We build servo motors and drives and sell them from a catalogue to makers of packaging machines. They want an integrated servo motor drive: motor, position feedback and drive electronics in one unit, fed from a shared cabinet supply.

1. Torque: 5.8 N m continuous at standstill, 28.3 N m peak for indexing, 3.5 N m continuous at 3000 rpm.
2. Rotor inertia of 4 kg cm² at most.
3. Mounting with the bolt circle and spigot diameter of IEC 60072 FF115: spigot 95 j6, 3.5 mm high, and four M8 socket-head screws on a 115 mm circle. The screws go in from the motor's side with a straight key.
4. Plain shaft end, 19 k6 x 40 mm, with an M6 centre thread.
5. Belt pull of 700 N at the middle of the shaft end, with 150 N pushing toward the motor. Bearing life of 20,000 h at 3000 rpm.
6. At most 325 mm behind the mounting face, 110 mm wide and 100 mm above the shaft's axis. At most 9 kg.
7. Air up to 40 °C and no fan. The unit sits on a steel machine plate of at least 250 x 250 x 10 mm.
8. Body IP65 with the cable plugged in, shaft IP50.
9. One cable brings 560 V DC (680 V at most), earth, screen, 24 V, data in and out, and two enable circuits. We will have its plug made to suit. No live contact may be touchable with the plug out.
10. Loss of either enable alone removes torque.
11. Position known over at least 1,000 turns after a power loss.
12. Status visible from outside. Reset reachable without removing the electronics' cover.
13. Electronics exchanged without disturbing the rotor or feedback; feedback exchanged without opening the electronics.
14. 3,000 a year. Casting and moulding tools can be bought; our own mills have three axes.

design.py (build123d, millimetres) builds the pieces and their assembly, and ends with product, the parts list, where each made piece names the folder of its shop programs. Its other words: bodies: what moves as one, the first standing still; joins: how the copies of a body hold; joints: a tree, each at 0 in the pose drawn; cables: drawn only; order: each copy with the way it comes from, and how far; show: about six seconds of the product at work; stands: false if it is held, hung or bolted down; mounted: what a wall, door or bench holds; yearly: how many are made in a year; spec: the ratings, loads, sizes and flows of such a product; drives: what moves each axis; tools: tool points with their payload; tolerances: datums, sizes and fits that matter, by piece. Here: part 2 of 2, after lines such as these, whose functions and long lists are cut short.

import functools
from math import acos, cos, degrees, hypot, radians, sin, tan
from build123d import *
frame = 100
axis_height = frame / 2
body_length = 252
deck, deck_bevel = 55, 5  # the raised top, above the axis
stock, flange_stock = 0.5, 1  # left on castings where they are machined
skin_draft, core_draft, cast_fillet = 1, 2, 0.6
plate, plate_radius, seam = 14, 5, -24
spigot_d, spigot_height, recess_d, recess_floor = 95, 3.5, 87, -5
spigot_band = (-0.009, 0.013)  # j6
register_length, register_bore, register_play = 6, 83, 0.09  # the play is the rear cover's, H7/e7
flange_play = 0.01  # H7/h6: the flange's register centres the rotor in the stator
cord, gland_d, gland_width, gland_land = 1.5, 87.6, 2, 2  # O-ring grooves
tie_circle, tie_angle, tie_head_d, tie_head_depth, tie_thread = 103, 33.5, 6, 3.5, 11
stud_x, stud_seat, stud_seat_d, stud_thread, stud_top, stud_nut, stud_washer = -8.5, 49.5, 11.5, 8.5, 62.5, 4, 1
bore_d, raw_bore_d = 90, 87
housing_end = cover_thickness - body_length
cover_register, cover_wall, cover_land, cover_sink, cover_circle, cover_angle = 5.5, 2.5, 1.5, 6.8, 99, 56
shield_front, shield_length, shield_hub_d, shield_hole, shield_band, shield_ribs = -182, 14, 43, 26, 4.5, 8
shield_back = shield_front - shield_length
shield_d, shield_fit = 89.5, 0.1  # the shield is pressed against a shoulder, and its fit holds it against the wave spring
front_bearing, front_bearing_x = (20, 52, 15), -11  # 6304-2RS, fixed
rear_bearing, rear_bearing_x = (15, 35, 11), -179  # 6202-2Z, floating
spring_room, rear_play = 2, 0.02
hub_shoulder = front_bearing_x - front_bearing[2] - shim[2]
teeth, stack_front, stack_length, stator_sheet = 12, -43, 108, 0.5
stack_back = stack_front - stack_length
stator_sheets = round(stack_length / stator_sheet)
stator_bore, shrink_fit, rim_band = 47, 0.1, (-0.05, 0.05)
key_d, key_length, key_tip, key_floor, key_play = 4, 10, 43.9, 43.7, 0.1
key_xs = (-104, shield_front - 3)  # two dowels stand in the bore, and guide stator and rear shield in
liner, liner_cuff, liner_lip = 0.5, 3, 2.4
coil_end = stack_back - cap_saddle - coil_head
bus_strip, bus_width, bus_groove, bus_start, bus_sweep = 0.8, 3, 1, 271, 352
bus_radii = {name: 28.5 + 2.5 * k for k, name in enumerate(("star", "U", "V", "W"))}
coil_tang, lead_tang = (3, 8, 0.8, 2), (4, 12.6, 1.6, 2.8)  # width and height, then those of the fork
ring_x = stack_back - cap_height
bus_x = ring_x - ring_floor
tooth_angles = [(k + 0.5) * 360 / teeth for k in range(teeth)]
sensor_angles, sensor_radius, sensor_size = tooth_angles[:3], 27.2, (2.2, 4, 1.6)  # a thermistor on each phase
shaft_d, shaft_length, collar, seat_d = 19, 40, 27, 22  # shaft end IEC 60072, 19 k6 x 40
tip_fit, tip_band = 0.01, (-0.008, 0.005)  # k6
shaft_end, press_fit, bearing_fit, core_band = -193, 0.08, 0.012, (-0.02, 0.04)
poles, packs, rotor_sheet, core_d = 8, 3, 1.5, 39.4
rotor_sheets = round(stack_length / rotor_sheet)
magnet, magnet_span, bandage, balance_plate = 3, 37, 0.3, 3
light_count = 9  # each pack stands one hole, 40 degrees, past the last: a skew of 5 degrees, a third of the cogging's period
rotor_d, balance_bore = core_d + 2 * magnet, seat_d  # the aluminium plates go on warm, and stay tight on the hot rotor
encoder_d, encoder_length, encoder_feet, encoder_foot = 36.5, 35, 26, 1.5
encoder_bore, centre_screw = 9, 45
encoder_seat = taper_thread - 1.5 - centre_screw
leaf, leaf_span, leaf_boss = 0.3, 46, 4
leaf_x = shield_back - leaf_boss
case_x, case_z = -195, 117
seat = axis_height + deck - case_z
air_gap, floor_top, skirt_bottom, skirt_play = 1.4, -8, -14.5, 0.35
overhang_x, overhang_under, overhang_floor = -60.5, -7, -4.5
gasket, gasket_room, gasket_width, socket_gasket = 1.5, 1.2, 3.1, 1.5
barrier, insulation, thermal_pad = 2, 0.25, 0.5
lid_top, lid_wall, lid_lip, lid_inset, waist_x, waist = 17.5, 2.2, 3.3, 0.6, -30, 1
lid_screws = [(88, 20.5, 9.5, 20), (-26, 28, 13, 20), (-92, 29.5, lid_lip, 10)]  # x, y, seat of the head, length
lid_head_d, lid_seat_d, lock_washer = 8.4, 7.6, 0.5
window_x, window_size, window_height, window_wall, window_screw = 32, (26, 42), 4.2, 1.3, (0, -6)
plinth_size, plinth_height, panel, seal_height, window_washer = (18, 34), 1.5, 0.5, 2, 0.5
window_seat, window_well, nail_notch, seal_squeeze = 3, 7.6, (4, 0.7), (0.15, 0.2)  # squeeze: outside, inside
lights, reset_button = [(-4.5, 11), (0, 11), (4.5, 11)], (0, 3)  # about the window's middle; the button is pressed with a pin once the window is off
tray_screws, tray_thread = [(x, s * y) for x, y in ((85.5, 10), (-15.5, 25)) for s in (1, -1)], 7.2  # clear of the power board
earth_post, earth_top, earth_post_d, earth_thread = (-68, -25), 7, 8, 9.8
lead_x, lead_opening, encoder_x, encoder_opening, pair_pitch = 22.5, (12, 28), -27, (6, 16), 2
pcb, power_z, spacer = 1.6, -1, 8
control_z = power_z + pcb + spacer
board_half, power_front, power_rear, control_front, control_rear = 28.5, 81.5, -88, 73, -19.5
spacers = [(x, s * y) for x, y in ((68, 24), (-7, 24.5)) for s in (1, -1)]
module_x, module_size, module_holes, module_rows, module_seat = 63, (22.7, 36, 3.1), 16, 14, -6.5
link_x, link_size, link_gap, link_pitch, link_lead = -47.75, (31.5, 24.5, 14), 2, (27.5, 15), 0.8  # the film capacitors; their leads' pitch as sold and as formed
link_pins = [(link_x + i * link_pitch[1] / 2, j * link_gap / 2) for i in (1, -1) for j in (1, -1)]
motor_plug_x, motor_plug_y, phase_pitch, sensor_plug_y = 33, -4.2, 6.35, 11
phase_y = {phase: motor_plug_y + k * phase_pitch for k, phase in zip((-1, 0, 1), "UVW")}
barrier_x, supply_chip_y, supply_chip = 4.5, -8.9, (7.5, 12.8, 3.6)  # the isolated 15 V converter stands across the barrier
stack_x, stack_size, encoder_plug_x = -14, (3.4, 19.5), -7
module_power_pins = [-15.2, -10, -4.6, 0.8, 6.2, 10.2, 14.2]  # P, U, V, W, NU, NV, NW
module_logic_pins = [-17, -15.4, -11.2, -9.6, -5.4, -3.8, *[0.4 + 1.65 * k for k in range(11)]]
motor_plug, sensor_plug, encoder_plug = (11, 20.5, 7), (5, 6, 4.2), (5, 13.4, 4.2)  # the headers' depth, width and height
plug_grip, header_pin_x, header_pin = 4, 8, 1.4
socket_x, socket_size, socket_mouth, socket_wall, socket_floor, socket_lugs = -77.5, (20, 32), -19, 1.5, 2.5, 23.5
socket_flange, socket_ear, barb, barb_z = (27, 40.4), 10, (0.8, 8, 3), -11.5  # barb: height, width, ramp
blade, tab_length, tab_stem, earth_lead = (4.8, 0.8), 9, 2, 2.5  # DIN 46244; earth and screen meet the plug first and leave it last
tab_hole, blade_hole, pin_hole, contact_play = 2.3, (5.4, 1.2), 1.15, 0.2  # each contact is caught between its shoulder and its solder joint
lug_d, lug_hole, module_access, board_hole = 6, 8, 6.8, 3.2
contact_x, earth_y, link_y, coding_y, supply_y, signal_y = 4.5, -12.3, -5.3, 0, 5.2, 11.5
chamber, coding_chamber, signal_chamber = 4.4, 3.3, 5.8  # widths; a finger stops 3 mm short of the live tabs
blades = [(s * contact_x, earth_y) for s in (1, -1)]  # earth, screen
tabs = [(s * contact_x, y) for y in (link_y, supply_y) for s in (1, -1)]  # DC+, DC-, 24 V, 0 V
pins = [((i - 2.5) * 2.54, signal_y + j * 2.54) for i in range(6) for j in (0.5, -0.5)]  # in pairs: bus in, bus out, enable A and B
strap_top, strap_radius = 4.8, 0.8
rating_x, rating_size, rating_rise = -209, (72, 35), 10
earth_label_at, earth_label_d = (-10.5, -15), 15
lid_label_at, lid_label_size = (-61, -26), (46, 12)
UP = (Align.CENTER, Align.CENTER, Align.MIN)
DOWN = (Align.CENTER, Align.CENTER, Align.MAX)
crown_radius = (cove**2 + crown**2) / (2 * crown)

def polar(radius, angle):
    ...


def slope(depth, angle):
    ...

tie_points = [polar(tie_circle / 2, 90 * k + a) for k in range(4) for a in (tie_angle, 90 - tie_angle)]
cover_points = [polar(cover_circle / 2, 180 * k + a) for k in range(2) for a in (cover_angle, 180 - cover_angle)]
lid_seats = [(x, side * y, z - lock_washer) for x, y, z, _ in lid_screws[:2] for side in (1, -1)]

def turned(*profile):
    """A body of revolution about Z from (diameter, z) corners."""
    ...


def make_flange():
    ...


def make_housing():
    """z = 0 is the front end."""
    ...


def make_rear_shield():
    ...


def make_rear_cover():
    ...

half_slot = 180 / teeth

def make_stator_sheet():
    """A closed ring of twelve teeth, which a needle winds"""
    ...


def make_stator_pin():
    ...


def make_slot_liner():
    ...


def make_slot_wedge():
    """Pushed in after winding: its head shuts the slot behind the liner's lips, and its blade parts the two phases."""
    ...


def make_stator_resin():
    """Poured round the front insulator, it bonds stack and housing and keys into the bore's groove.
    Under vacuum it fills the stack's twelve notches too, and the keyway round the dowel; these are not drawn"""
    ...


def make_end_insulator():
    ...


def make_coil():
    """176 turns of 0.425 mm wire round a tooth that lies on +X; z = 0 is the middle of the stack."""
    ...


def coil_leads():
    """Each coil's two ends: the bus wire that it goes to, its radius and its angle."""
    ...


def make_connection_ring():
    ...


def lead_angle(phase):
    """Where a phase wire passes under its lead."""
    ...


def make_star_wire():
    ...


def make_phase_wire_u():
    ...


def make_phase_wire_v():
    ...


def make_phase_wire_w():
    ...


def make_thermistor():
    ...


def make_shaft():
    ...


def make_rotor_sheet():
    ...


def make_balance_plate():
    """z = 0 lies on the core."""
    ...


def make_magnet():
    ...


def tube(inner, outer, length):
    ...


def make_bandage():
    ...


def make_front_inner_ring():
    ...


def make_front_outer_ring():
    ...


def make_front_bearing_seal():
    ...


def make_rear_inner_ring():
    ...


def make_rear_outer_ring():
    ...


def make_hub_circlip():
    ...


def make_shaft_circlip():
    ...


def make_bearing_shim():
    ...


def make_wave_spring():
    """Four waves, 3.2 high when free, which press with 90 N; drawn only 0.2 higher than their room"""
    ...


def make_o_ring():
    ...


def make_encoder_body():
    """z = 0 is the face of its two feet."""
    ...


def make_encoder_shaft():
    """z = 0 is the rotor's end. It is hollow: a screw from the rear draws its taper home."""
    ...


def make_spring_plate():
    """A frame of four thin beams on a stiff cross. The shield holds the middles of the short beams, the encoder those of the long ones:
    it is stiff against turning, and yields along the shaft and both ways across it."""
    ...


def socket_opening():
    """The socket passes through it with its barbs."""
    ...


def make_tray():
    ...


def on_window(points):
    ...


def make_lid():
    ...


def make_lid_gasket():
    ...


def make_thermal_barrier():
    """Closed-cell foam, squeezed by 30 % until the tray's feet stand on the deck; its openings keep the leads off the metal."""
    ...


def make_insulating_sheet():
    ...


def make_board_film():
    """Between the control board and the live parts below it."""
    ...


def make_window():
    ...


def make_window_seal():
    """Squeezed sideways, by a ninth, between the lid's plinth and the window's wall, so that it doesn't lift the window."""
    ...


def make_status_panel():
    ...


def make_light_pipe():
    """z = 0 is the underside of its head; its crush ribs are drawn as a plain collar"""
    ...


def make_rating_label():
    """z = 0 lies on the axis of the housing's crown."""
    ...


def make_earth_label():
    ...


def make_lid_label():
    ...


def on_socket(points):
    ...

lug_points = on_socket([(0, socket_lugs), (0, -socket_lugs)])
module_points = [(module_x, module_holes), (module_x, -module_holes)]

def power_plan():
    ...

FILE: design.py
def make_power_board():
    with BuildPart() as board:
        extrude(power_plan(), amount=pcb)
        for points, d in ((spacers, board_hole), (on_socket(tabs), tab_hole), (on_socket(pins), 1.2), (link_pins, link_lead + 0.3),
                          ([(module_x - module_rows, y) for y in module_power_pins], 1.4), ([(module_x + module_rows, y) for y in module_logic_pins], 0.7),
                          ([(motor_plug_x + header_pin_x, y) for y in phase_y.values()], header_pin + 0.2)):
            with Locations(*points):
                Hole(d / 2, pcb)
        with BuildSketch():
            with Locations(*on_socket(blades)):
                SlotOverall(*blade_hole)
        extrude(amount=pcb, mode=Mode.SUBTRACT)
    return board.part


def control_plan():
    with BuildSketch() as plan:
        with Locations((control_rear, 0)):
            RectangleRounded(control_front - control_rear, 2 * board_half, 2, align=(Align.MIN, Align.CENTER))
    return plan.sketch


def make_control_board():
    with BuildPart() as board:
        extrude(control_plan(), amount=pcb)
        with Locations(*spacers):
            Hole(board_hole / 2, pcb)
    return board.part


def make_power_module():
    """z = 0 is its cooling face; the legs are drawn round"""
    width, length, height = module_size
    reach = power_z + pcb + 1 - module_seat - 0.8 * thermal_pad
    with BuildPart() as module:
        Box(width, length, height, align=UP)
        with GridLocations(0, 2 * module_holes, 1, 2):
            Hole(1.6, height)
        for side, places, d in ((-1, module_power_pins, 1.2), (1, module_logic_pins, 0.5)):
            with Locations(*[(side * module_rows, y, height / 2) for y in places]):
                Cylinder(d / 2, reach - height / 2, align=UP)
                with Locations((-side * 1.2, 0, 0)):
                    Box(4, d + 0.3, 0.5)
    return module.part


def make_link_capacitor():
    """Lies on its side on z = 0, beside the board's middle line; its leads are formed down into the board."""
    sold, formed = link_pitch
    y, z = link_gap / 2, link_size[2] / 2
    with BuildPart() as capacitor:
        with Locations((0, link_gap)):
            Box(*link_size, align=(Align.CENTER, Align.MIN, Align.MIN))
        fillet(capacitor.edges().filter_by(Axis.Y), 0.8)
        for s in (1, -1):
            with BuildLine() as path:
                FilletPolyline((s * sold / 2, link_gap + 1, z), (s * sold / 2, y, z), (s * formed / 2, y, 1), (s * formed / 2, y, -pcb - 1), radius=0.8)
            with BuildSketch(Plane((s * sold / 2, link_gap + 1, z), z_dir=(0, -1, 0))):
                Circle(link_lead / 2)
            sweep(path=path.wire())
    return capacitor.part


def make_thermal_pad():
    with BuildPart() as pad:
        with BuildSketch():
            RectangleRounded(module_size[0], module_size[1] + 1, 1)
            with GridLocations(0, 2 * module_holes + 4, 1, 2):
                SlotCenterToCenter(4, 3.6, rotation=90, mode=Mode.SUBTRACT)
        extrude(amount=thermal_pad)
    return pad.part


def socket_holes():
    """The holes for contacts and screws, which the mould's pins form."""
    with BuildPart() as cores:
        for points, width in ((tabs, tab_stem), (blades, blade[0])):
            with Locations(*points):
                Box(width + contact_play, blade[1] + contact_play, socket_floor, align=DOWN)
        with Locations(*pins):
            Cylinder(pin_hole / 2, socket_floor, align=DOWN)
        with Locations((0, socket_lugs, overhang_floor - power_z), (0, -socket_lugs, overhang_floor - power_z)):
            Cone(1.15, 1.08, lug_hole, align=UP)
    return cores.part


def socket_plan(inset=0.0):
    """The flange and its two ears, which the gasket lies under."""
    with BuildSketch() as plan:
        RectangleRounded(*[size - 2 * inset for size in socket_flange], 4)
        SlotCenterToCenter(2 * socket_lugs, socket_ear - 2 * inset, rotation=90)
    return plan.sketch


def socket_moulding():
    """Without its holes; z = 0 lies on the board's underside. The hybrid plug enters its chambers, seals them and latches over a barb at each side."""
    depth, inner = power_z - socket_floor - socket_mouth, socket_size[0] - 2 * socket_wall
    row = inner - 2 * contact_x
    with BuildPart() as body:
        extrude(socket_plan(), amount=-socket_floor, taper=skin_draft)
        with BuildSketch(Plane.XY.offset(-socket_floor)):
            RectangleRounded(*socket_size, 3)
        extrude(amount=-depth, taper=0.6)
        with BuildSketch(Plane.YZ):
            wall = socket_size[1] / 2 - slope(barb_z + socket_floor, 0.6)
            Polygon((-wall - barb[0], barb_z), (0.2 - wall, barb_z - barb[2]), (wall - 0.2, barb_z - barb[2]), (wall + barb[0], barb_z), align=None)
        extrude(amount=barb[1] / 2, both=True)
        with BuildSketch(Plane.XY.offset(-socket_floor - depth)):
            with Locations(*blades, *tabs):
                RectangleRounded(row, chamber, 1.4)
            for y, width in ((coding_y, coding_chamber), (signal_y, signal_chamber)):
                with Locations((0, y)):
                    RectangleRounded(inner, width, 1.4)
        extrude(amount=depth, taper=0.6, mode=Mode.SUBTRACT)
        with GridLocations(0, 2 * socket_lugs, 1, 2):  # blind bosses, which stand on the tray
            Cone(lug_d / 2, lug_d / 2 - 0.1, lug_hole + 1.2 + overhang_floor - power_z, align=UP)
            Cylinder(lug_d / 2 - 0.1, power_z - overhang_floor, align=DOWN)
    return body.part


def make_socket_body():
    with BuildPart() as body:
        add(socket_moulding())
        add(socket_holes(), mode=Mode.SUBTRACT)
    return body.part


def make_socket_gasket():
    """Closed-cell foam, which some 40 N squeeze by a third."""
    with BuildPart() as seal:
        with BuildSketch():
            add(socket_plan(0.1))
            add(socket_opening(), mode=Mode.SUBTRACT)
            with GridLocations(0, 2 * socket_lugs, 1, 2):
                Circle(lug_d / 2 + 0.1, mode=Mode.SUBTRACT)
        extrude(amount=socket_gasket)
    return seal.part


def make_power_tab():
    """DIN 46244 4.8 x 0.8; z = 0 is its shoulder, and its flat stem sets its angle."""
    with BuildPart() as tab:
        Box(*blade, tab_length, align=DOWN)
        chamfer(tab.edges().filter_by(Axis.Y).group_by(Axis.Z)[0], 0.8)
        Box(tab_stem, blade[1], socket_floor + pcb + 1.2, align=UP)
    return tab.part


def strap_plate(top):
    """The earth strap's upright part, about the socket's middle: two blades, the bridge that rests on the board, and the neck up to top."""
    eye_x, tip = earth_post[0] - socket_x, power_z - socket_floor - tab_length - earth_lead
    rear, front, foot = -contact_x - blade[0] / 2 - 0.8, eye_x + earth_post_d / 2, power_z + pcb
    with BuildSketch() as plate:
        with Locations(*[(x, tip) for x, _ in blades]):
            Rectangle(blade[0], foot - tip, align=(Align.CENTER, Align.MIN))
        chamfer(plate.vertices().group_by(Axis.Y)[0], 0.8)
        with Locations((front, foot)):
            Rectangle(front - rear, strap_top - foot, align=(Align.MAX, Align.MIN))
            Rectangle(earth_post_d, top - foot, align=(Align.MAX, Align.MIN))
    return plate.sketch


def strap_eye(reach):
    """The earth strap's leg, from its eye at the origin along +Y."""
    with BuildSketch() as leg:
        Circle(earth_post_d / 2)
        Rectangle(earth_post_d, reach, align=(Align.CENTER, Align.MIN))
        Circle(2.15, mode=Mode.SUBTRACT)
    return leg.sketch


def make_earth_strap():
    """Earth and screen contact in one piece with their eye, which is screwed to the tray, metal on metal."""
    thickness, eye_x = blade[1], earth_post[0] - socket_x
    bend_y, bend_z = earth_y - thickness / 2 - strap_radius, earth_top - strap_radius
    with BuildPart() as strap:
        extrude(Plane.XZ.offset(-earth_y) * strap_plate(bend_z), amount=thickness / 2, both=True)
        with BuildSketch(Plane.XY.offset(bend_z)):
            with Locations((eye_x, earth_y)):
                Rectangle(earth_post_d, thickness)
        revolve(axis=Axis((0, bend_y, bend_z), (1, 0, 0)), revolution_arc=90)
        extrude(Pos(eye_x, earth_post[1], earth_top) * strap_eye(bend_y - earth_post[1]), amount=thickness)
    return strap.part


def make_signal_pin():
    return turned((0, -8), (0.5, -8), (1, -7.5), (1, -0.5), (1.6, -0.5), (1.6, 0), (1, 0), (1, socket_floor + pcb + 1.2), (0, socket_floor + pcb + 1.2))


def plug_nose(size, tight):
    """The keyed part of a plug that enters its header along +X."""
    depth, width, height = size
    with BuildPart() as nose:
        with BuildSketch(Plane.YZ):
            with Locations((0, height / 2)):
                shape = Rectangle(width - 1.8 + tight, height - 1.6 + tight)
                chamfer(shape.vertices().sort_by(Axis.X).sort_by(Axis.Y)[-1], 1)
        extrude(amount=0.65 * depth)
    return nose.part


def header(size, legs=()):
    """Lying on a board, with its mouth at x = 0."""
    with BuildPart() as shell:
        Box(*size, align=(Align.MIN, Align.CENTER, Align.MIN))
        add(plug_nose(size, 0), mode=Mode.SUBTRACT)
        for y in legs:
            with Locations((header_pin_x, y)):
                Cylinder(header_pin / 2, pcb + 1, align=DOWN)
    return shell.part


def plug(size):
    with BuildPart() as shell:
        add(plug_nose(size, 0.04))
        with Locations((0, 0, size[2] / 2)):
            Box(plug_grip, size[1], size[2] - 0.6, align=(Align.MAX, Align.CENTER, Align.CENTER))
    return shell.part


def make_motor_header():
    return header(motor_plug, (-phase_pitch, 0, phase_pitch))


def make_motor_plug():
    return plug(motor_plug)


def make_sensor_header():
    return header(sensor_plug)


def make_sensor_plug():
    return plug(sensor_plug)


def make_encoder_header():
    return header(encoder_plug)


def make_encoder_plug():
    return plug(encoder_plug)


def make_gate_supply():
    """Its gull-wing leads are left off"""
    with BuildPart() as chip:
        Box(*supply_chip, align=UP)
    return chip.part


def make_stack_header():
    with BuildPart() as strip:
        Box(*stack_size, 2.5, align=UP)
        with GridLocations(1.27, 1.27, 2, 15):
            Box(0.4, 0.4, 5.5, align=UP)
    return strip.part


def make_stack_socket():
    """z = 0 lies on the control board's underside."""
    with BuildPart() as strip:
        Box(*stack_size, spacer - 2.6, align=DOWN)
        with Locations((0, 0, -1)):
            with GridLocations(1.27, 1.27, 2, 15):
                Box(0.5, 0.5, spacer, align=DOWN, mode=Mode.SUBTRACT)
    return strip.part


# ---------------------------------------------------------------- standard fasteners


def screw(d, length, head, key=0.0, top=None):
    """head: (diameter, z) corners from the shank to the top. With a key it has a hexagon socket, without one a cross recess."""
    top = head[-1][1] if top is None else top
    with BuildPart() as bolt:
        add(turned((0, -length), (0.77 * d, -length), (d, 0.12 * d - length), *head, (0, top)))
        with BuildSketch(Plane.XY.offset(top)):
            if key:
                RegularPolygon(key / 2, 6, major_radius=False)
            else:
                Rectangle(d, 0.7)
                Rectangle(0.7, d)
        extrude(amount=-0.5 * d, mode=Mode.SUBTRACT)
    return bolt.part


def cap_screw(d, length):
    head_d, key = {3: (5.5, 2.5), 4: (7, 3)}[d]
    return screw(d, length, [(d, 0), (head_d, 0), (head_d, 0.9 * d), (0.9 * head_d, d)], key)


def pan_screw(d, length):
    return screw(d, length, [(d, 0), (5.6, 0), (5.6, 1.1), (4.8, 1.9), (3.2, 2.4)])


def make_flange_screw():
    return cap_screw(3, 30)


def make_encoder_screw():
    return cap_screw(3, 5)


def make_lid_screw():
    return cap_screw(4, lid_screws[0][3])


def make_short_lid_screw():
    return cap_screw(4, lid_screws[2][3])


def make_cover_screw():
    return screw(3, 12, [(3, -1.86), (6.72, 0)], 2)


def make_tray_screw():
    return screw(4, 10, [(4, 0), (7.6, 0), (7.6, 0.4), (6.2, 1.5), (3.8, 2.2)], 2.5)


def make_pan_screw():
    return pan_screw(3, 8)


def make_board_screw():
    return pan_screw(3, 6)


def make_socket_screw():
    return pan_screw(2.9, 9.5)


def make_centre_screw():
    return cap_screw(4, centre_screw)


def make_earth_screw():
    return make_tray_screw()


def make_earth_stud():
    return screw(5, 20, [(5, 0)], 2.5)


def make_earth_washer():
    return tube(5.3, 10, stud_washer)


def make_module_washer():
    return tube(3.2, 6, 0.5)


def make_lock_washer():
    """Pressed flat and without its teeth"""
    return tube(4.3, 7, lock_washer)


def make_window_washer():
    return tube(3.2, 7, window_washer)


def make_earth_nut():
    with BuildPart() as nut:
        with BuildSketch():
            RegularPolygon(4, 6, major_radius=False)
        extrude(amount=stud_nut)
        add(turned((5, 0), (7.9, 0), (9.3, 0.5), (9.3, stud_nut - 0.5), (7.9, stud_nut), (5, stud_nut)), mode=Mode.INTERSECT)
    return nut.part


def make_spacer():
    with BuildPart() as post:
        with BuildSketch():
            RegularPolygon(2.75, 6, major_radius=False)
        extrude(amount=spacer)
        Cylinder(1.5, 8, align=DOWN)
        with Locations((0, 0, spacer)):
            Hole(1.5, 5.5)
    return post.part


# ---------------------------------------------------------------- assembly


def on_axis(x, turn=0.0, flip=False):
    """A place on the shaft's axis: a piece's Z points to the front, or with flip to the rear, and its Y up."""
    return Location(Plane((x, 0, axis_height), x_dir=(0, 1, 0), z_dir=(1, 0, 0))) * Rot(0, 0, turn) * Rot(0, 180 * flip, 0)


def in_case(x=0.0, y=0.0, z=0.0):
    return Location((case_x + x, y, case_z + z))


def on_stud(height):
    return Location((stud_x, 0, axis_height + stud_seat + height))


front_bearing_back, rear_bearing_back = front_bearing_x - front_bearing[2], rear_bearing_x - rear_bearing[2]
module_z, board_top, control_top = module_seat + 0.8 * thermal_pad, power_z + pcb, control_z + pcb
socket_z, plinth_top = power_z - socket_floor, lid_top + plinth_height
pack_sheets = rotor_sheets // packs
pack_turns = [k * 360 / light_count for k in range(packs)]  # from the front
magnet_places = [(stack_front - (k + 1) * stack_length / packs, turn + n * 360 / poles) for k, turn in enumerate(pack_turns) for n in range(poles)]

if __name__ == "__main__":
    stator_lamination, rotor_lamination, slot_liner, coil = make_stator_sheet(), make_rotor_sheet(), make_slot_liner(), make_coil()
    insulator, arc, disc, o_ring, seal = make_end_insulator(), make_magnet(), make_balance_plate(), make_o_ring(), make_front_bearing_seal()
    flange_screw, cover_screw, encoder_screw, tray_screw = make_flange_screw(), make_cover_screw(), make_encoder_screw(), make_tray_screw()
    lid_screw, short_lid_screw, pan, board_screw, socket_screw = make_lid_screw(), make_short_lid_screw(), make_pan_screw(), make_board_screw(), make_socket_screw()
    washer, nut, small_washer, toothed_washer = make_earth_washer(), make_earth_nut(), make_module_washer(), make_lock_washer()
    post, tab, pin, pipe, capacitor = make_spacer(), make_power_tab(), make_signal_pin(), make_light_pipe(), make_link_capacitor()
    dowel, slot_wedge, thermistor = make_stator_pin(), make_slot_wedge(), make_thermistor()
    assembly = Compound(children=[
        on_axis(0) * make_flange(),  # Flange-1
        on_axis(seam) * make_housing(),  # Housing-1
        on_axis(shield_back) * make_rear_shield(),  # Rear shield-1
        on_axis(housing_end) * make_rear_cover(),  # Rear cover-1
        *[on_axis(x) * o_ring for x in (seam - gland_land - gland_width / 2, housing_end + cover_land + gland_width / 2)],  # O ring
        *[on_axis(-tie_head_depth) * Pos(p) * flange_screw for p in tie_points],  # Flange screw
        *[on_axis(-body_length, flip=True) * Pos(p) * cover_screw for p in cover_points],  # Cover screw
        *[on_axis(stack_back + k * stator_sheet) * stator_lamination for k in range(stator_sheets)],  # Stator sheet
        *[Location((x, 0, axis_height + key_tip)) * dowel for x in key_xs],  # Stator pin
        on_axis(stack_front) * make_stator_resin(),  # Stator resin-1
        *[on_axis(stack_back - liner_cuff, angle - half_slot) * slot_liner for angle in tooth_angles],  # Slot liner
        *[on_axis(stack_back - liner_cuff, angle - half_slot) * slot_wedge for angle in tooth_angles],  # Slot wedge
        *[on_axis(x, flip=flip) * insulator for x, flip in ((stack_front, False), (stack_back, True))],  # End insulator
        *[on_axis(stack_back + stack_length / 2, angle) * coil for angle in tooth_angles],  # Coil
        *[on_axis(coil_end, angle) * Pos(sensor_radius, 0) * thermistor for angle in sensor_angles],  # Thermistor
        on_axis(ring_x) * make_connection_ring(),  # Connection ring-1
        on_axis(bus_x, bus_start) * make_star_wire(),  # Star wire-1
        on_axis(bus_x, bus_start) * make_phase_wire_u(),  # Phase wire U-1
        on_axis(bus_x, bus_start) * make_phase_wire_v(),  # Phase wire V-1
        on_axis(bus_x, bus_start) * make_phase_wire_w(),  # Phase wire W-1
        on_axis(0) * make_shaft(),  # Shaft-1
        *[on_axis(stack_front - (k + 1) * rotor_sheet, pack_turns[k // pack_sheets]) * rotor_lamination for k in range(rotor_sheets)],  # Rotor sheet
        *[on_axis(x, flip=flip) * disc for x, flip in ((stack_front, False), (stack_back, True))],  # Balance plate
        *[on_axis(x, turn) * arc for x, turn in magnet_places],  # Magnet
        on_axis(stack_back) * make_bandage(),  # Bandage-1
        on_axis(front_bearing_back) * make_front_inner_ring(),  # Front inner ring-1
        on_axis(front_bearing_back) * make_front_outer_ring(),  # Front outer ring-1
        *[on_axis(x) * seal for x in (front_bearing_x - 1.2, front_bearing_back + 0.4)],  # Front bearing seal
        on_axis(hub_shoulder) * make_bearing_shim(),  # Bearing shim-1
        on_axis(front_bearing_x, -50) * make_hub_circlip(),  # Hub circlip-1
        on_axis(front_bearing_x) * make_shaft_circlip(),  # Shaft circlip-1
        on_axis(rear_bearing_back) * make_rear_inner_ring(),  # Rear inner ring-1
        on_axis(rear_bearing_back) * make_rear_outer_ring(),  # Rear outer ring-1
        on_axis(rear_bearing_back - spring_room) * make_wave_spring(),  # Wave spring-1
        on_axis(leaf_x - leaf) * make_encoder_body(),  # Encoder body-1
        on_axis(shaft_end) * make_encoder_shaft(),  # Encoder shaft-1
        on_axis(shaft_end + encoder_seat, flip=True) * make_centre_screw(),  # Centre screw-1
        on_axis(leaf_x - leaf) * make_spring_plate(),  # Spring plate-1
        *[on_axis(leaf_x) * Pos(0, s * encoder_feet / 2) * encoder_screw for s in (1, -1)],  # Encoder screw
        *[on_axis(leaf_x - leaf, flip=True) * Pos(s * leaf_span / 2, 0) * encoder_screw for s in (1, -1)],  # Encoder screw
        on_stud(stud_top - stud_seat) * make_earth_stud(),  # Earth stud-1
        *[on_stud(z) * washer for z in (0, stud_nut + stud_washer, stud_nut + 2 * stud_washer)],  # Earth washer
        *[on_stud(z) * nut for z in (stud_washer, stud_nut + 3 * stud_washer)],  # Earth nut
        in_case(z=seat + (air_gap - barrier) / 2) * make_thermal_barrier(),  # Thermal barrier-1
        in_case() * make_tray(),  # Tray-1
        *[in_case(*p, floor_top) * tray_screw for p in tray_screws],  # Tray screw
        in_case(z=floor_top) * make_insulating_sheet(),  # Insulating sheet-1
        in_case(module_x, 0, module_seat) * make_thermal_pad(),  # Thermal pad-1
        in_case(module_x, 0, module_z) * make_power_module(),  # Power module-1
        *[in_case(*p, module_z + module_size[2]) * small_washer for p in module_points],  # Module washer
        *[in_case(*p, module_z + module_size[2] + 0.5) * pan for p in module_points],  # Pan screw
        in_case(z=power_z) * make_power_board(),  # Power board-1
        in_case(link_x, 0, board_top) * capacitor,  # Link capacitor-1
        in_case(link_x, 0, board_top) * Rot(0, 0, 180) * capacitor,  # Link capacitor-2
        in_case(socket_x, 0, power_z) * make_socket_body(),  # Socket body-1
        in_case(socket_x, 0, (overhang_floor + socket_z - socket_gasket) / 2) * make_socket_gasket(),  # Socket gasket-1
        *[in_case(*p, socket_z) * tab for p in on_socket(tabs)],  # Power tab
        *[in_case(*p, socket_z) * pin for p in on_socket(pins)],  # Signal pin
        in_case(socket_x) * make_earth_strap(),  # Earth strap-1
        *[in_case(*p) * toothed_washer for p in [(*earth_post, earth_top + blade[1]), *lid_seats]],  # Lock washer
        in_case(*earth_post, earth_top + blade[1] + lock_washer) * make_earth_screw(),  # Earth screw-1
        *[in_case(*p, overhang_under) * Rot(180, 0, 0) * socket_screw for p in lug_points],  # Socket screw
        in_case(motor_plug_x, motor_plug_y, board_top) * make_motor_header(),  # Motor header-1
        in_case(motor_plug_x, motor_plug_y, board_top) * make_motor_plug(),  # Motor plug-1
        in_case(motor_plug_x, sensor_plug_y, board_top) * make_sensor_header(),  # Sensor header-1
        in_case(motor_plug_x, sensor_plug_y, board_top) * make_sensor_plug(),  # Sensor plug-1
        in_case(barrier_x, supply_chip_y, board_top) * make_gate_supply(),  # Gate supply-1
        in_case(stack_x, 0, board_top) * make_stack_header(),  # Stack header-1
        *[in_case(*p, board_top) * post for p in spacers],  # Spacer
        in_case(z=control_z) * make_control_board(),  # Control board-1
        in_case(stack_x, 0, control_z) * make_stack_socket(),  # Stack socket-1
        in_case(z=control_z - insulation) * make_board_film(),  # Board film-1
        in_case(encoder_plug_x, 0, control_top) * make_encoder_header(),  # Encoder header-1
        in_case(encoder_plug_x, 0, control_top) * make_encoder_plug(),  # Encoder plug-1
        *[in_case(*p, control_top) * board_screw for p in spacers],  # Board screw
        in_case(z=-(gasket + gasket_room) / 2) * make_lid_gasket(),  # Lid gasket-1
        in_case() * make_lid(),  # Lid-1
        *[in_case(x, s * y, z) * lid_screw for x, y, z, _ in lid_screws[:2] for s in (1, -1)],  # Lid screw
        *[in_case(x, s * y, z) * short_lid_screw for x, y, z, _ in lid_screws[2:] for s in (1, -1)],  # Short lid screw
        *[in_case(*p, plinth_top) * pipe for p in on_window(lights)],  # Light pipe
        in_case(window_x, 0, plinth_top) * make_status_panel(),  # Status panel-1
        in_case(window_x, 0, lid_top) * make_window_seal(),  # Window seal-1
        in_case(window_x, 0, lid_top) * make_window(),  # Window-1
        in_case(*on_window([window_screw])[0], lid_top + window_seat) * make_window_washer(),  # Window washer-1
        in_case(*on_window([window_screw])[0], lid_top + window_seat + window_washer) * pan,  # Pan screw-3
        Location((rating_x, crown_radius - frame / 2, axis_height)) * Rot(90 - degrees(rating_rise / crown_radius), 0, 0) * make_rating_label(),  # Rating label-1
        Location((*earth_label_at, frame - slope(flange_stock - earth_label_at[0], skin_draft))) * Rot(0, -skin_draft, 0) * make_earth_label(),  # Earth label-1
        in_case(*lid_label_at, lid_top) * make_lid_label(),  # Lid label-1
    ])


def copies(name, count, first=1):
    return [f"{name}-{k}" for k in range(first, first + count)]


def made(name, material, finish, **more):
    return {name: {"folder": name.lower().replace(" ", "_"), "material": material, "finish": finish, **more}}


def bought(name, what, finish=None, **more):
    return {name: {"bought": what, **({"finish": finish} if finish else {}), **more}}


def thread(d, pitch, start, end, male=False):
    return {"male": male, "d": d, "pitch": pitch, "from": list(start), "to": list(end)}


def held(diameter, z, band):
    """The size band of the round face about Z that has this diameter at z."""
    return {"at": [diameter / 2, 0, z], "size": band}


def put(names, way=None, travel=0, **more):
    return {"put": [names] if isinstance(names, str) else names, **({"from": way, "travel": travel} if way else {}), **more}


def in_motor(x, radius, angle):
    y, z = polar(radius, angle)
    return [x, y, axis_height + z]


def lead(d, colour, *points):
    return {"d": d, "finish": colour, "through": [["frame", list(place), list(way)] for place, way in points]}


FRONT, REAR, ABOVE, BELOW = [1, 0, 0], [-1, 0, 0], [0, 0, 1], [0, 0, -1]
riser_x, plug_x, bend = case_x + lead_x - 2, case_x + motor_plug_x - plug_grip, 7.5


def up_to_plug(y, size):
    """From the motor's end space through deck, barrier, tray and board to a plug on the power board."""
    z = case_z + board_top + size[2] / 2
    return [((riser_x, y, z - bend), ABOVE), ((riser_x + bend, y, z), FRONT), ((plug_x, y, z), FRONT)]


def coil_lead(wire, radius, angle):
    """Past the connection ring, then over into the fork of its tang."""
    x, way, curve = bus_x - coil_tang[1] + coil_tang[3] - 0.25, 1 if wire == "star" else -1, 1.4
    radial = [0, *polar(way, angle)]
    places = (radius + way * curve, bus_radii[wire] + way * bus_strip / 2)
    return lead(0.45, "copper", (in_motor(coil_end, radius, angle), REAR), (in_motor(x + curve, radius, angle), REAR), *[(in_motor(x, r, angle), radial) for r in places])


def phase_lead(phase, colour):
    """Its stripped end stands in the fork of the phase wire's long tang."""
    _, y, z = in_motor(riser_x, bus_radii[phase], lead_angle(phase))
    return lead(2.3, colour, ((riser_x, y, z + bus_strip / 2), ABOVE), *up_to_plug(y, motor_plug))


def sensor_end(angle, side):
    return in_motor(coil_end - sensor_size[2], sensor_radius - 0.7, angle - 2.6 * side)


def sensor_lead(angle, side):
    x, y, z = sensor_end(angle, side)
    end_y = sensor_plug_y + 0.65 * side
    return lead(0.9, "white plastic", ((x, y, z), REAR), ((riser_x + bend, y, z), REAR), ((riser_x, y, z + bend), ABOVE),
                ((riser_x, end_y, axis_height + deck - 10), ABOVE), *up_to_plug(end_y, sensor_plug))


def sensor_link(first, second):
    """A loop from one thermistor to the next."""
    start, end = Vector(sensor_end(first, -1)), Vector(sensor_end(second, 1))
    top = (start + end) / 2 + Vector(REAR) * (end - start).length / 2
    return lead(0.9, "white plastic", (start, REAR), (top, (end - start).normalized()), (end, FRONT))


def encoder_pair(k, colour):
    x, y, z = case_x + encoder_x, (k - 1.5) * pair_pitch, case_z + control_top + encoder_plug[2] / 2
    return lead(1.6, f"{colour} plastic", ((x, y, axis_height + encoder_d / 2 + 5), ABOVE), ((x, y, z - bend), ABOVE), ((x + bend, y, z), FRONT), ((case_x + encoder_plug_x - plug_grip, y, z), FRONT))


front_unit, rear_unit = "ball bearing 6304-2RS, 20 x 52 x 15", "ball bearing 6202-2Z, 15 x 35 x 11, greased for life"
encoder_unit = "absolute sine/cosine encoder, 36 mm, hollow taper shaft, 128 periods, 4096 turns, 7 to 12 V"
stator_copies, rotor_copies, magnets = copies("Stator sheet", stator_sheets), copies("Rotor sheet", rotor_sheets), copies("Magnet", poles * packs)
coils, liners, wedges, thermistors = copies("Coil", teeth), copies("Slot liner", teeth), copies("Slot wedge", teeth), copies("Thermistor", len(sensor_angles))
bus_wires, dowels, capacitors = ["Star wire-1", "Phase wire U-1", "Phase wire V-1", "Phase wire W-1"], copies("Stator pin", len(key_xs)), copies("Link capacitor", 2)
rotor_packs = [rotor_copies[k * pack_sheets:(k + 1) * pack_sheets] for k in range(packs)]
contacts = [*copies("Power tab", len(tabs)), *copies("Signal pin", len(pins))]

product = {
    "name": "Integrated servo motor drive, 100 mm flange",
    "yearly": 3000,
    "pieces": {
        **made("Flange", "aluminium A356", "black paint", inside="aluminium", threads=[thread(5, 0.8, (0, stud_seat, stud_x), (0, stud_seat - stud_thread, stud_x))]),
        **made("Housing", "aluminium 6063-T6", "black paint"),
        **made("Rear shield", "aluminium A380", "aluminium"),
        **made("Rear cover", "aluminium A380", "black paint"),
        **made("Stator sheet", "electrical steel M400-50A", "steel"),
        **made("Slot liner", "PPSU", "white plastic", flexible=True),
        **made("Slot wedge", "PPSU", "white plastic", flexible=True),
        **made("End insulator", "PPS-GF40", "black plastic"),
        **made("Connection ring", "PPS-GF40", "#d8cfae plastic"),
        **made("Star wire", "copper", "copper"),
        **made("Phase wire U", "copper", "copper"),
        **made("Phase wire V", "copper", "copper"),
        **made("Phase wire W", "copper", "copper"),
        **made("Shaft", "steel C45", "steel"),
        **made("Rotor sheet", "steel DC01", "steel"),
        **made("Balance plate", "aluminium 6061-T6", "aluminium"),
        **made("Spring plate", "stainless spring steel 301", "stainless steel", flexible=True),
        **made("Tray", "aluminium A380", "black paint"),
        **made("Lid", "aluminium A380", "#969ba3 paint"),
        **made("Thermal barrier", "foam", "#303030 rubber"),  # closed-cell silicone foam, for 200 C
        **made("Lid gasket", "rubber FKM", "black rubber"),
        **made("Socket gasket", "foam", "#303030 rubber"),  # closed-cell silicone foam
        **made("Thermal pad", "silicone", "#7f9fc0 rubber"),  # ceramic-filled silicone, 3 W/(m K)
        **made("Insulating sheet", "PET", "white plastic"),
        **made("Board film", "PET", "white plastic"),
        **made("Power board", "FR4", "green plastic"),
        **made("Control board", "FR4", "green plastic"),
        **made("Socket body", "PBT-GF30 V0", "black plastic"),
        **made("Earth strap", "brass C260", "tin"),
        **made("Window", "PC", "clear"),
        **made("Window seal", "silicone", "#4f9e6a rubber"),
        **made("Status panel", "PC", "#3a3530 plastic"),
        **made("Rating label", "PET", "white plastic"),
        **made("Earth label", "PET", "white plastic"),
        **made("Lid label", "PET", "white plastic"),
        **bought("Coil", "enamelled copper winding wire 0.425, class H, 176 turns", "copper", material="copper", grams=58.5),
        **bought("Thermistor", "PTC thermistor of a triplet DIN 44082, 140 C", "blue plastic", grams=0.05),
        **bought("Magnet", "NdFeB arc magnet N42SH, R22.7 x 3 x 36", "nickel", material="steel", grams=11),
        **bought("Stator resin", "epoxy potting resin, filled, class H", "#5a3a22 plastic", grams=17),
        **bought("Bandage", "resin-bonded glass tape, 0.15 x 20", "#d9c98a plastic", grams=9),
        **bought("Front inner ring", front_unit, "steel", material="steel", grams=45),
        **bought("Front outer ring", front_unit, "steel", material="steel", grams=95),
        **bought("Front bearing seal", front_unit, "black rubber", grams=2),
        **bought("Rear inner ring", rear_unit, "steel", material="steel"),
        **bought("Rear outer ring", rear_unit, "steel", material="steel"),
        **bought("Hub circlip", "circlip DIN 472 52 x 2", "blackened steel", material="spring steel", flexible=True),
        **bought("Shaft circlip", "circlip DIN 471 20 x 1.2", "steel", material="spring steel", flexible=True),
        **bought("Bearing shim", "shim ring DIN 988 42 x 52 x 0.15", "steel", material="steel"),
        **bought("Wave spring", "wave spring washer for bearing 6202, 34.6 x 28.2 x 0.35, free 3.2, 90 N at 2", "blackened steel", material="spring steel", flexible=True),
        **bought("O ring", "O-ring 87 x 1.5 FKM", "black rubber", material="rubber FKM"),
        **bought("Encoder body", encoder_unit, "#2d4f8f plastic", grams=60, threads=[thread(3, 0.5, (0, s * encoder_feet / 2, 0), (0, s * encoder_feet / 2, -7)) for s in (1, -1)]),
        **bought("Encoder shaft", encoder_unit, "steel", material="steel", grams=13),
        **bought("Power module", "SiC power module IM828-XCC, 1200 V 20 A, 60 A peak, with gate drivers", "black plastic", grams=7),
        **bought("Link capacitor", "polypropylene DC link capacitor 5 uF 800 V, 105 C, 31.5 x 24.5 x 14", "#2f5fa8 plastic", grams=13),
        **bought("Power tab", "tinned brass solder tab DIN 46244 4.8 x 0.8, 20 A", "tin", material="brass"),
        **bought("Signal pin", "gold-plated brass contact pin 1.0", "gold", material="brass"),
        **bought("Motor header", "3-pole right-angle header, 6.35 pitch, 1000 V 32 A, 125 C", "black plastic", grams=3),
        **bought("Motor plug", "3-pole crimp plug, 6.35 pitch, 1000 V 32 A, 125 C", "black plastic", grams=3),
        **bought("Sensor header", "header JST GH SM02B", "#e8e2d0 plastic", grams=0.2),
        **bought("Sensor plug", "crimp plug JST GHR-02V", "white plastic", grams=0.2),
        **bought("Encoder header", "header JST GH SM08B", "#e8e2d0 plastic", grams=0.4),
        **bought("Encoder plug", "crimp plug JST GHR-08V", "white plastic", grams=0.4),
        **bought("Gate supply", "isolated converter UCC14141-Q1, 12 V to 15 V, 1 W, reinforced insulation", "black plastic", grams=0.8),
        **bought("Stack header", "pin header 2 x 15, 1.27 pitch", "black plastic", grams=0.6),
        **bought("Stack socket", "socket strip 2 x 15, 1.27 pitch", "black plastic", grams=0.6),
        **bought("Light pipe", "press-in light pipe 3 mm", "clear", material="PC"),
        **bought("Spacer", "hexagon spacer M3 x 8, male and female", "brass", material="brass", threads=[thread(3, 0.5, (0, 0, 0), (0, 0, -8), True), thread(3, 0.5, (0, 0, spacer), (0, 0, spacer - 5.5))]),
        **bought("Stator pin", "ISO2338 4x10"),
        **bought("Flange screw", "ISO4762 M3x30", "zinc steel"),
        **bought("Cover screw", "ISO10642 M3x12"),
        **bought("Centre screw", "ISO4762 M4x45"),
        **bought("Encoder screw", "ISO4762 M3x5"),
        **bought("Tray screw", "ISO7380 M4x10"),
        **bought("Earth screw", "ISO7380 M4x10", "zinc steel"),
        **bought("Lid screw", "ISO4762 M4x20", "zinc steel"),
        **bought("Short lid screw", "ISO4762 M4x10", "zinc steel"),
        **bought("Pan screw", "ISO7045 M3x8"),
        **bought("Board screw", "ISO7045 M3x6"),
        **bought("Socket screw", "TAPPING 2.9x9.5"),
        **bought("Module washer", "washer ISO 7092 M3", "zinc steel", material="steel"),
        **bought("Lock washer", "serrated safety washer M4, 4.3 x 7 x 0.5", "zinc steel", material="steel"),
        **bought("Window washer", "NYLON M3", "clear"),
        **bought("Earth stud", "ISO4026 M5x20", "zinc steel"),
        **bought("Earth washer", "ISO7089 M5", "zinc steel"),
        **bought("Earth nut", "hexagon nut DIN 934 M5", "zinc steel", material="steel", threads=[thread(5, 0.8, (0, 0, 0), (0, 0, stud_nut))]),
    },
    "bodies": {
        "frame": ["Flange-1"],
        "rotor": ["Shaft-1", *rotor_copies, *magnets, *copies("Balance plate", 2), "Bandage-1", "Front inner ring-1", "Rear inner ring-1", "Shaft circlip-1", "Encoder shaft-1", "Centre screw-1"],
    },
    # Machine screws go in with thread-locker, but for those of window, lid and earth; threads, the tray's feet and the seats of earth, lid and tray screws are masked from paint
    "joins": [
        *[[sheet, "Housing-1", "press"] for sheet in stator_copies],  # shrunk into the warmed housing
        *[[name, "Housing-1", "press"] for name in [*dowels, "Rear shield-1"]],
        *[["Stator resin-1", name, "glue"] for name in ("Housing-1", stator_copies[-1])],
        *[[name, coil_name, "glue"] for name, coil_name in zip(liners, coils)],  # one dip in resin holds the whole winding, as in the next five lines
        *[[name, liner_name, "glue"] for name, liner_name in zip(wedges, liners)],
        *[[name, "End insulator-1", "glue"] for name in coils],
        ["End insulator-1", stator_copies[-1], "glue"], ["End insulator-2", stator_copies[0], "glue"],
        ["Connection ring-1", "End insulator-2", "glue"], *[[name, coil_name, "glue"] for name, coil_name in zip(thermistors, coils)],
        *[[name, "Connection ring-1", "glue"] for name in bus_wires],
        *[[name, "Shaft-1", "press"] for name in [*rotor_copies, *copies("Balance plate", 2), "Front inner ring-1", "Rear inner ring-1"]],
        *[[name, rotor_packs[k // poles][pack_sheets // 2], "glue"] for k, name in enumerate(magnets)],
        *[["Bandage-1", name, "glue"] for name in magnets],
        *[[name, "Power board-1", "solder"] for name in [*contacts, *capacitors, "Earth strap-1", "Power module-1", "Gate supply-1", "Motor header-1", "Sensor header-1", "Stack header-1"]],
        *[[name, "Power board-1", "glue"] for name in capacitors],
        ["Stack socket-1", "Control board-1", "solder"], ["Encoder header-1", "Control board-1", "solder"],
        *[[f"{name} plug-1", f"{name} header-1", "press"] for name in ("Motor", "Sensor", "Encoder")],  # each plug has a latch as well
        *[[name, "Lid-1", "press"] for name in copies("Light pipe", len(lights))],
        ["Insulating sheet-1", "Tray-1", "glue"], ["Board film-1", "Control board-1", "glue"], ["Status panel-1", "Lid-1", "glue"],
        ["Rating label-1", "Housing-1", "glue"], ["Earth label-1", "Flange-1", "glue"], ["Lid label-1", "Lid-1", "glue"],
    ],
    "joints": [{"name": "shaft", "type": "hinge", "on": "frame", "moves": "rotor", "at": [front_bearing_x, 0, axis_height], "axis": FRONT}],
    "drives": [{"joint": "shaft", "by": [stator_copies[stator_sheets // 2], magnets[poles]], "rated": 5.8, "peak": 28.3, "speed": 18000, "brake": False}],
    "tools": [{"on": "Shaft-1", "at": [shaft_length / 2, 0, axis_height], "payload_kg": 71}],
    # Supply, all through the hybrid socket from the cabinet, whose stop button drops both enable pairs:
    #   DC bus 560 V (680 at most), 3.6 A, fused in the cabinet's supply: tabs 1 and 2 > power board's inner planes > 10 uF of film capacitors > ceramics at the
    #     power module (30 A crest, trip at 42 A) > motor header > three 1.5 mm2 leads > phase wires > four coils in parallel in each phase > star wire.
    #   Earth and screen: the earth strap's two leading blades > its eye > tray > the four long lid screws > lid; tray > housing, and the stud on the flange.
    #   24 V, 0.95 A at most: tabs 3 and 4 > fuse > board-to-board strip > the control board's 12 V converter (3 A), and from that its 3.3 V.
    #   12 V: the encoder's four twisted pairs (supply, sine, cosine, data); and back through the strip to the reinforced 15 V converter, which feeds gate drivers and sensing.
    #   Enable A feeds the isolator of the gate signals; enable B releases the module through an optocoupler. Each stops the bridge alone, and the processor reads both.
    #   Winding thermistors, three in series: two leads > sensor header > comparator > the module's fault input. No brake and no fan are fitted.
    "cables": [
        *[coil_lead(*end) for end in coil_leads()],
        phase_lead("U", "brown plastic"), phase_lead("V", "black plastic"), phase_lead("W", "grey plastic"),
        sensor_lead(sensor_angles[0], 1), *map(sensor_link, sensor_angles, sensor_angles[1:]), sensor_lead(sensor_angles[-1], -1),
        *[encoder_pair(k, colour) for k, colour in enumerate(("red", "white", "pink", "green"))],
    ],
    "order": [
        put("Housing-1"), put(dowels, ABOVE, 15),
        {"group": "stator", "steps": [
            put(stator_copies[0]), *[put(sheet, FRONT, 5) for sheet in stator_copies[1:]],
            put(liners, FRONT, stack_length + 5), put("End insulator-1", FRONT, 10), put("End insulator-2", REAR, 10),
            put(coils, in_place="wound"), put(wedges, FRONT, stack_length + 15), put(thermistors, REAR, 10), put("Connection ring-1", REAR, 15), *[put(name, REAR, 15) for name in bus_wires],
        ]},
        put("@stator", FRONT, 160), put("Stator resin-1", in_place="poured"),
        {"group": "rotor", "steps": [
            put("Shaft-1"), put("Balance plate-1", REAR, 160),
            *[step for k, pack in enumerate(rotor_packs, 1) for step in (
                {"group": f"pack {k}", "steps": [put(pack[0]), *[put(sheet, REAR, 5) for sheet in pack[1:]]]}, put(f"@pack {k}", REAR, 160))],
            put("Balance plate-2", REAR, 50),
            *[put(name, [0, *polar(1, turn)], 10) for name, (_, turn) in zip(magnets, magnet_places)],
            put("Bandage-1", in_place="wound"), put(["Rear inner ring-1", "Rear outer ring-1"], REAR, 20),
            {"group": "front end", "steps": [
                put("Flange-1"), put("Bearing shim-1", FRONT, 35), put(["Front inner ring-1", "Front outer ring-1", *copies("Front bearing seal", 2)], FRONT, 35),
                put("Hub circlip-1", FRONT, 20), put("O ring-1", REAR, 10),
            ]},
            put("@front end", FRONT, 75), put("Shaft circlip-1", FRONT, 55),
        ]},
        put("@rotor", FRONT, 180), put(copies("Flange screw", len(tie_points)), FRONT, 40),
        {"group": "shield", "steps": [put("Rear shield-1"), put("Wave spring-1", FRONT, 20)]},
        put("@shield", REAR, 75),
        {"group": "encoder", "steps": [put(["Encoder body-1", "Encoder shaft-1"]), put("Spring plate-1", FRONT, 25), put(copies("Encoder screw", 2), FRONT, 10)]},
        put("@encoder", REAR, 75), put("Centre screw-1", REAR, 75), put(copies("Encoder screw", 2, 3), REAR, 60),
        {"group": "cover", "steps": [put("Rear cover-1"), put("O ring-2", FRONT, 10)]},
        put("@cover", REAR, 15), put(copies("Cover screw", len(cover_points)), REAR, 20),
        put("Thermal barrier-1", ABOVE, 10), put("Tray-1", ABOVE, 20), put(copies("Tray screw", len(tray_screws)), ABOVE, 30),
        put("Insulating sheet-1", ABOVE, 20), put("Thermal pad-1", ABOVE, 20), put("Socket gasket-1", ABOVE, 20),
        {"group": "power stage", "steps": [
            put("Power board-1"),
            put("Socket body-1", BELOW, 15), put(contacts, BELOW, 25), put("Earth strap-1", ABOVE, 20), put(capacitors, ABOVE, 10),
            put("Power module-1", BELOW, 15), put(["Gate supply-1", "Motor header-1", "Sensor header-1", "Stack header-1"], ABOVE, 10),
        ]},
        put("@power stage", ABOVE, 30), put([*copies("Module washer", 2), "Lock washer-1"], ABOVE, 20), put([*copies("Pan screw", 2), "Earth screw-1"], ABOVE, 25),
        put(copies("Socket screw", 2), BELOW, 25), put(copies("Spacer", len(spacers)), ABOVE, 20),
        put(["Motor plug-1", "Sensor plug-1"], path=[[-8, 0, 0], [0, 0, 20]]),
        {"group": "controller", "steps": [put("Control board-1"), put("Stack socket-1", BELOW, 10), put("Encoder header-1", ABOVE, 10), put("Board film-1", BELOW, 10)]},
        put("@controller", ABOVE, 20), put(copies("Board screw", len(spacers)), ABOVE, 15), put("Encoder plug-1", REAR, 8),
        put("Lid gasket-1", ABOVE, 20), put("Lid-1", ABOVE, 25), put(copies("Lock washer", 4, 2), ABOVE, 15), put([*copies("Lid screw", 4), *copies("Short lid screw", 2)], ABOVE, 35),
        put(copies("Light pipe", len(lights)), ABOVE, 15), put("Status panel-1", ABOVE, 10), put("Window seal-1", ABOVE, 10), put("Window-1", ABOVE, 10),
        put("Window washer-1", ABOVE, 10), put("Pan screw-3", ABOVE, 15),
        *[put(name, ABOVE, 20) for name in ("Earth stud-1", "Earth washer-1", "Earth nut-1", "Earth washer-2", "Earth washer-3", "Earth nut-2")],
        put(["Earth label-1", "Lid label-1"], ABOVE, 20), put("Rating label-1", [0, -1, 0], 10),
    ],
    "show": [
        *[{"move": {"shaft": 120 * k}, "seconds": 0.7} for k in (1, 2, 3)], {"move": {"shaft": 0}, "seconds": 1.2},
        {"move": {"shaft": 1440}, "seconds": 2.7, "steady": True},
    ],
    "tolerances": {
        "Flange": {"features": [held(spigot_d, spigot_height / 2, spigot_band), *[held(bore_d - flange_play, seam - z, "js6") for z in (gland_land / 2, register_length - gland_land / 2)]]},
        "Rear shield": {"features": [held(shield_d + shield_fit, (shield_band + shield_length) / 2, "h7")]},
        "Stator sheet": {"features": [held(bore_d + shrink_fit, stator_sheet / 2, rim_band)]},
        "Shaft": {"features": [held(shaft_d + tip_fit, shaft_length / 2, tip_band)]},
        "Rotor sheet": {"features": [held(seat_d, rotor_sheet / 2, core_band)]},
        "Balance plate": {"features": [held(balance_bore, balance_plate / 2, "H7")]},
    },
    "stands": False,
    "mounted": ["Flange-1"],
    "spec": {
        "grams": 8100, "volts": 560, "watts": 1100, "ip": 50,  # IP50 at the shaft; the body is IP65 once the hybrid plug is on
        "mates": [["Flange-1", "PCD 115"]],
        "loads": [{"on": "Shaft-1", "newtons": 700, "way": BELOW, "at": [shaft_length / 2, 0, axis_height]},
                  {"on": "Shaft-1", "newtons": 150, "way": REAR, "at": [shaft_length, 0, axis_height]},
                  {"joint": "shaft", "newton_metres": 28.3}],
    },
}
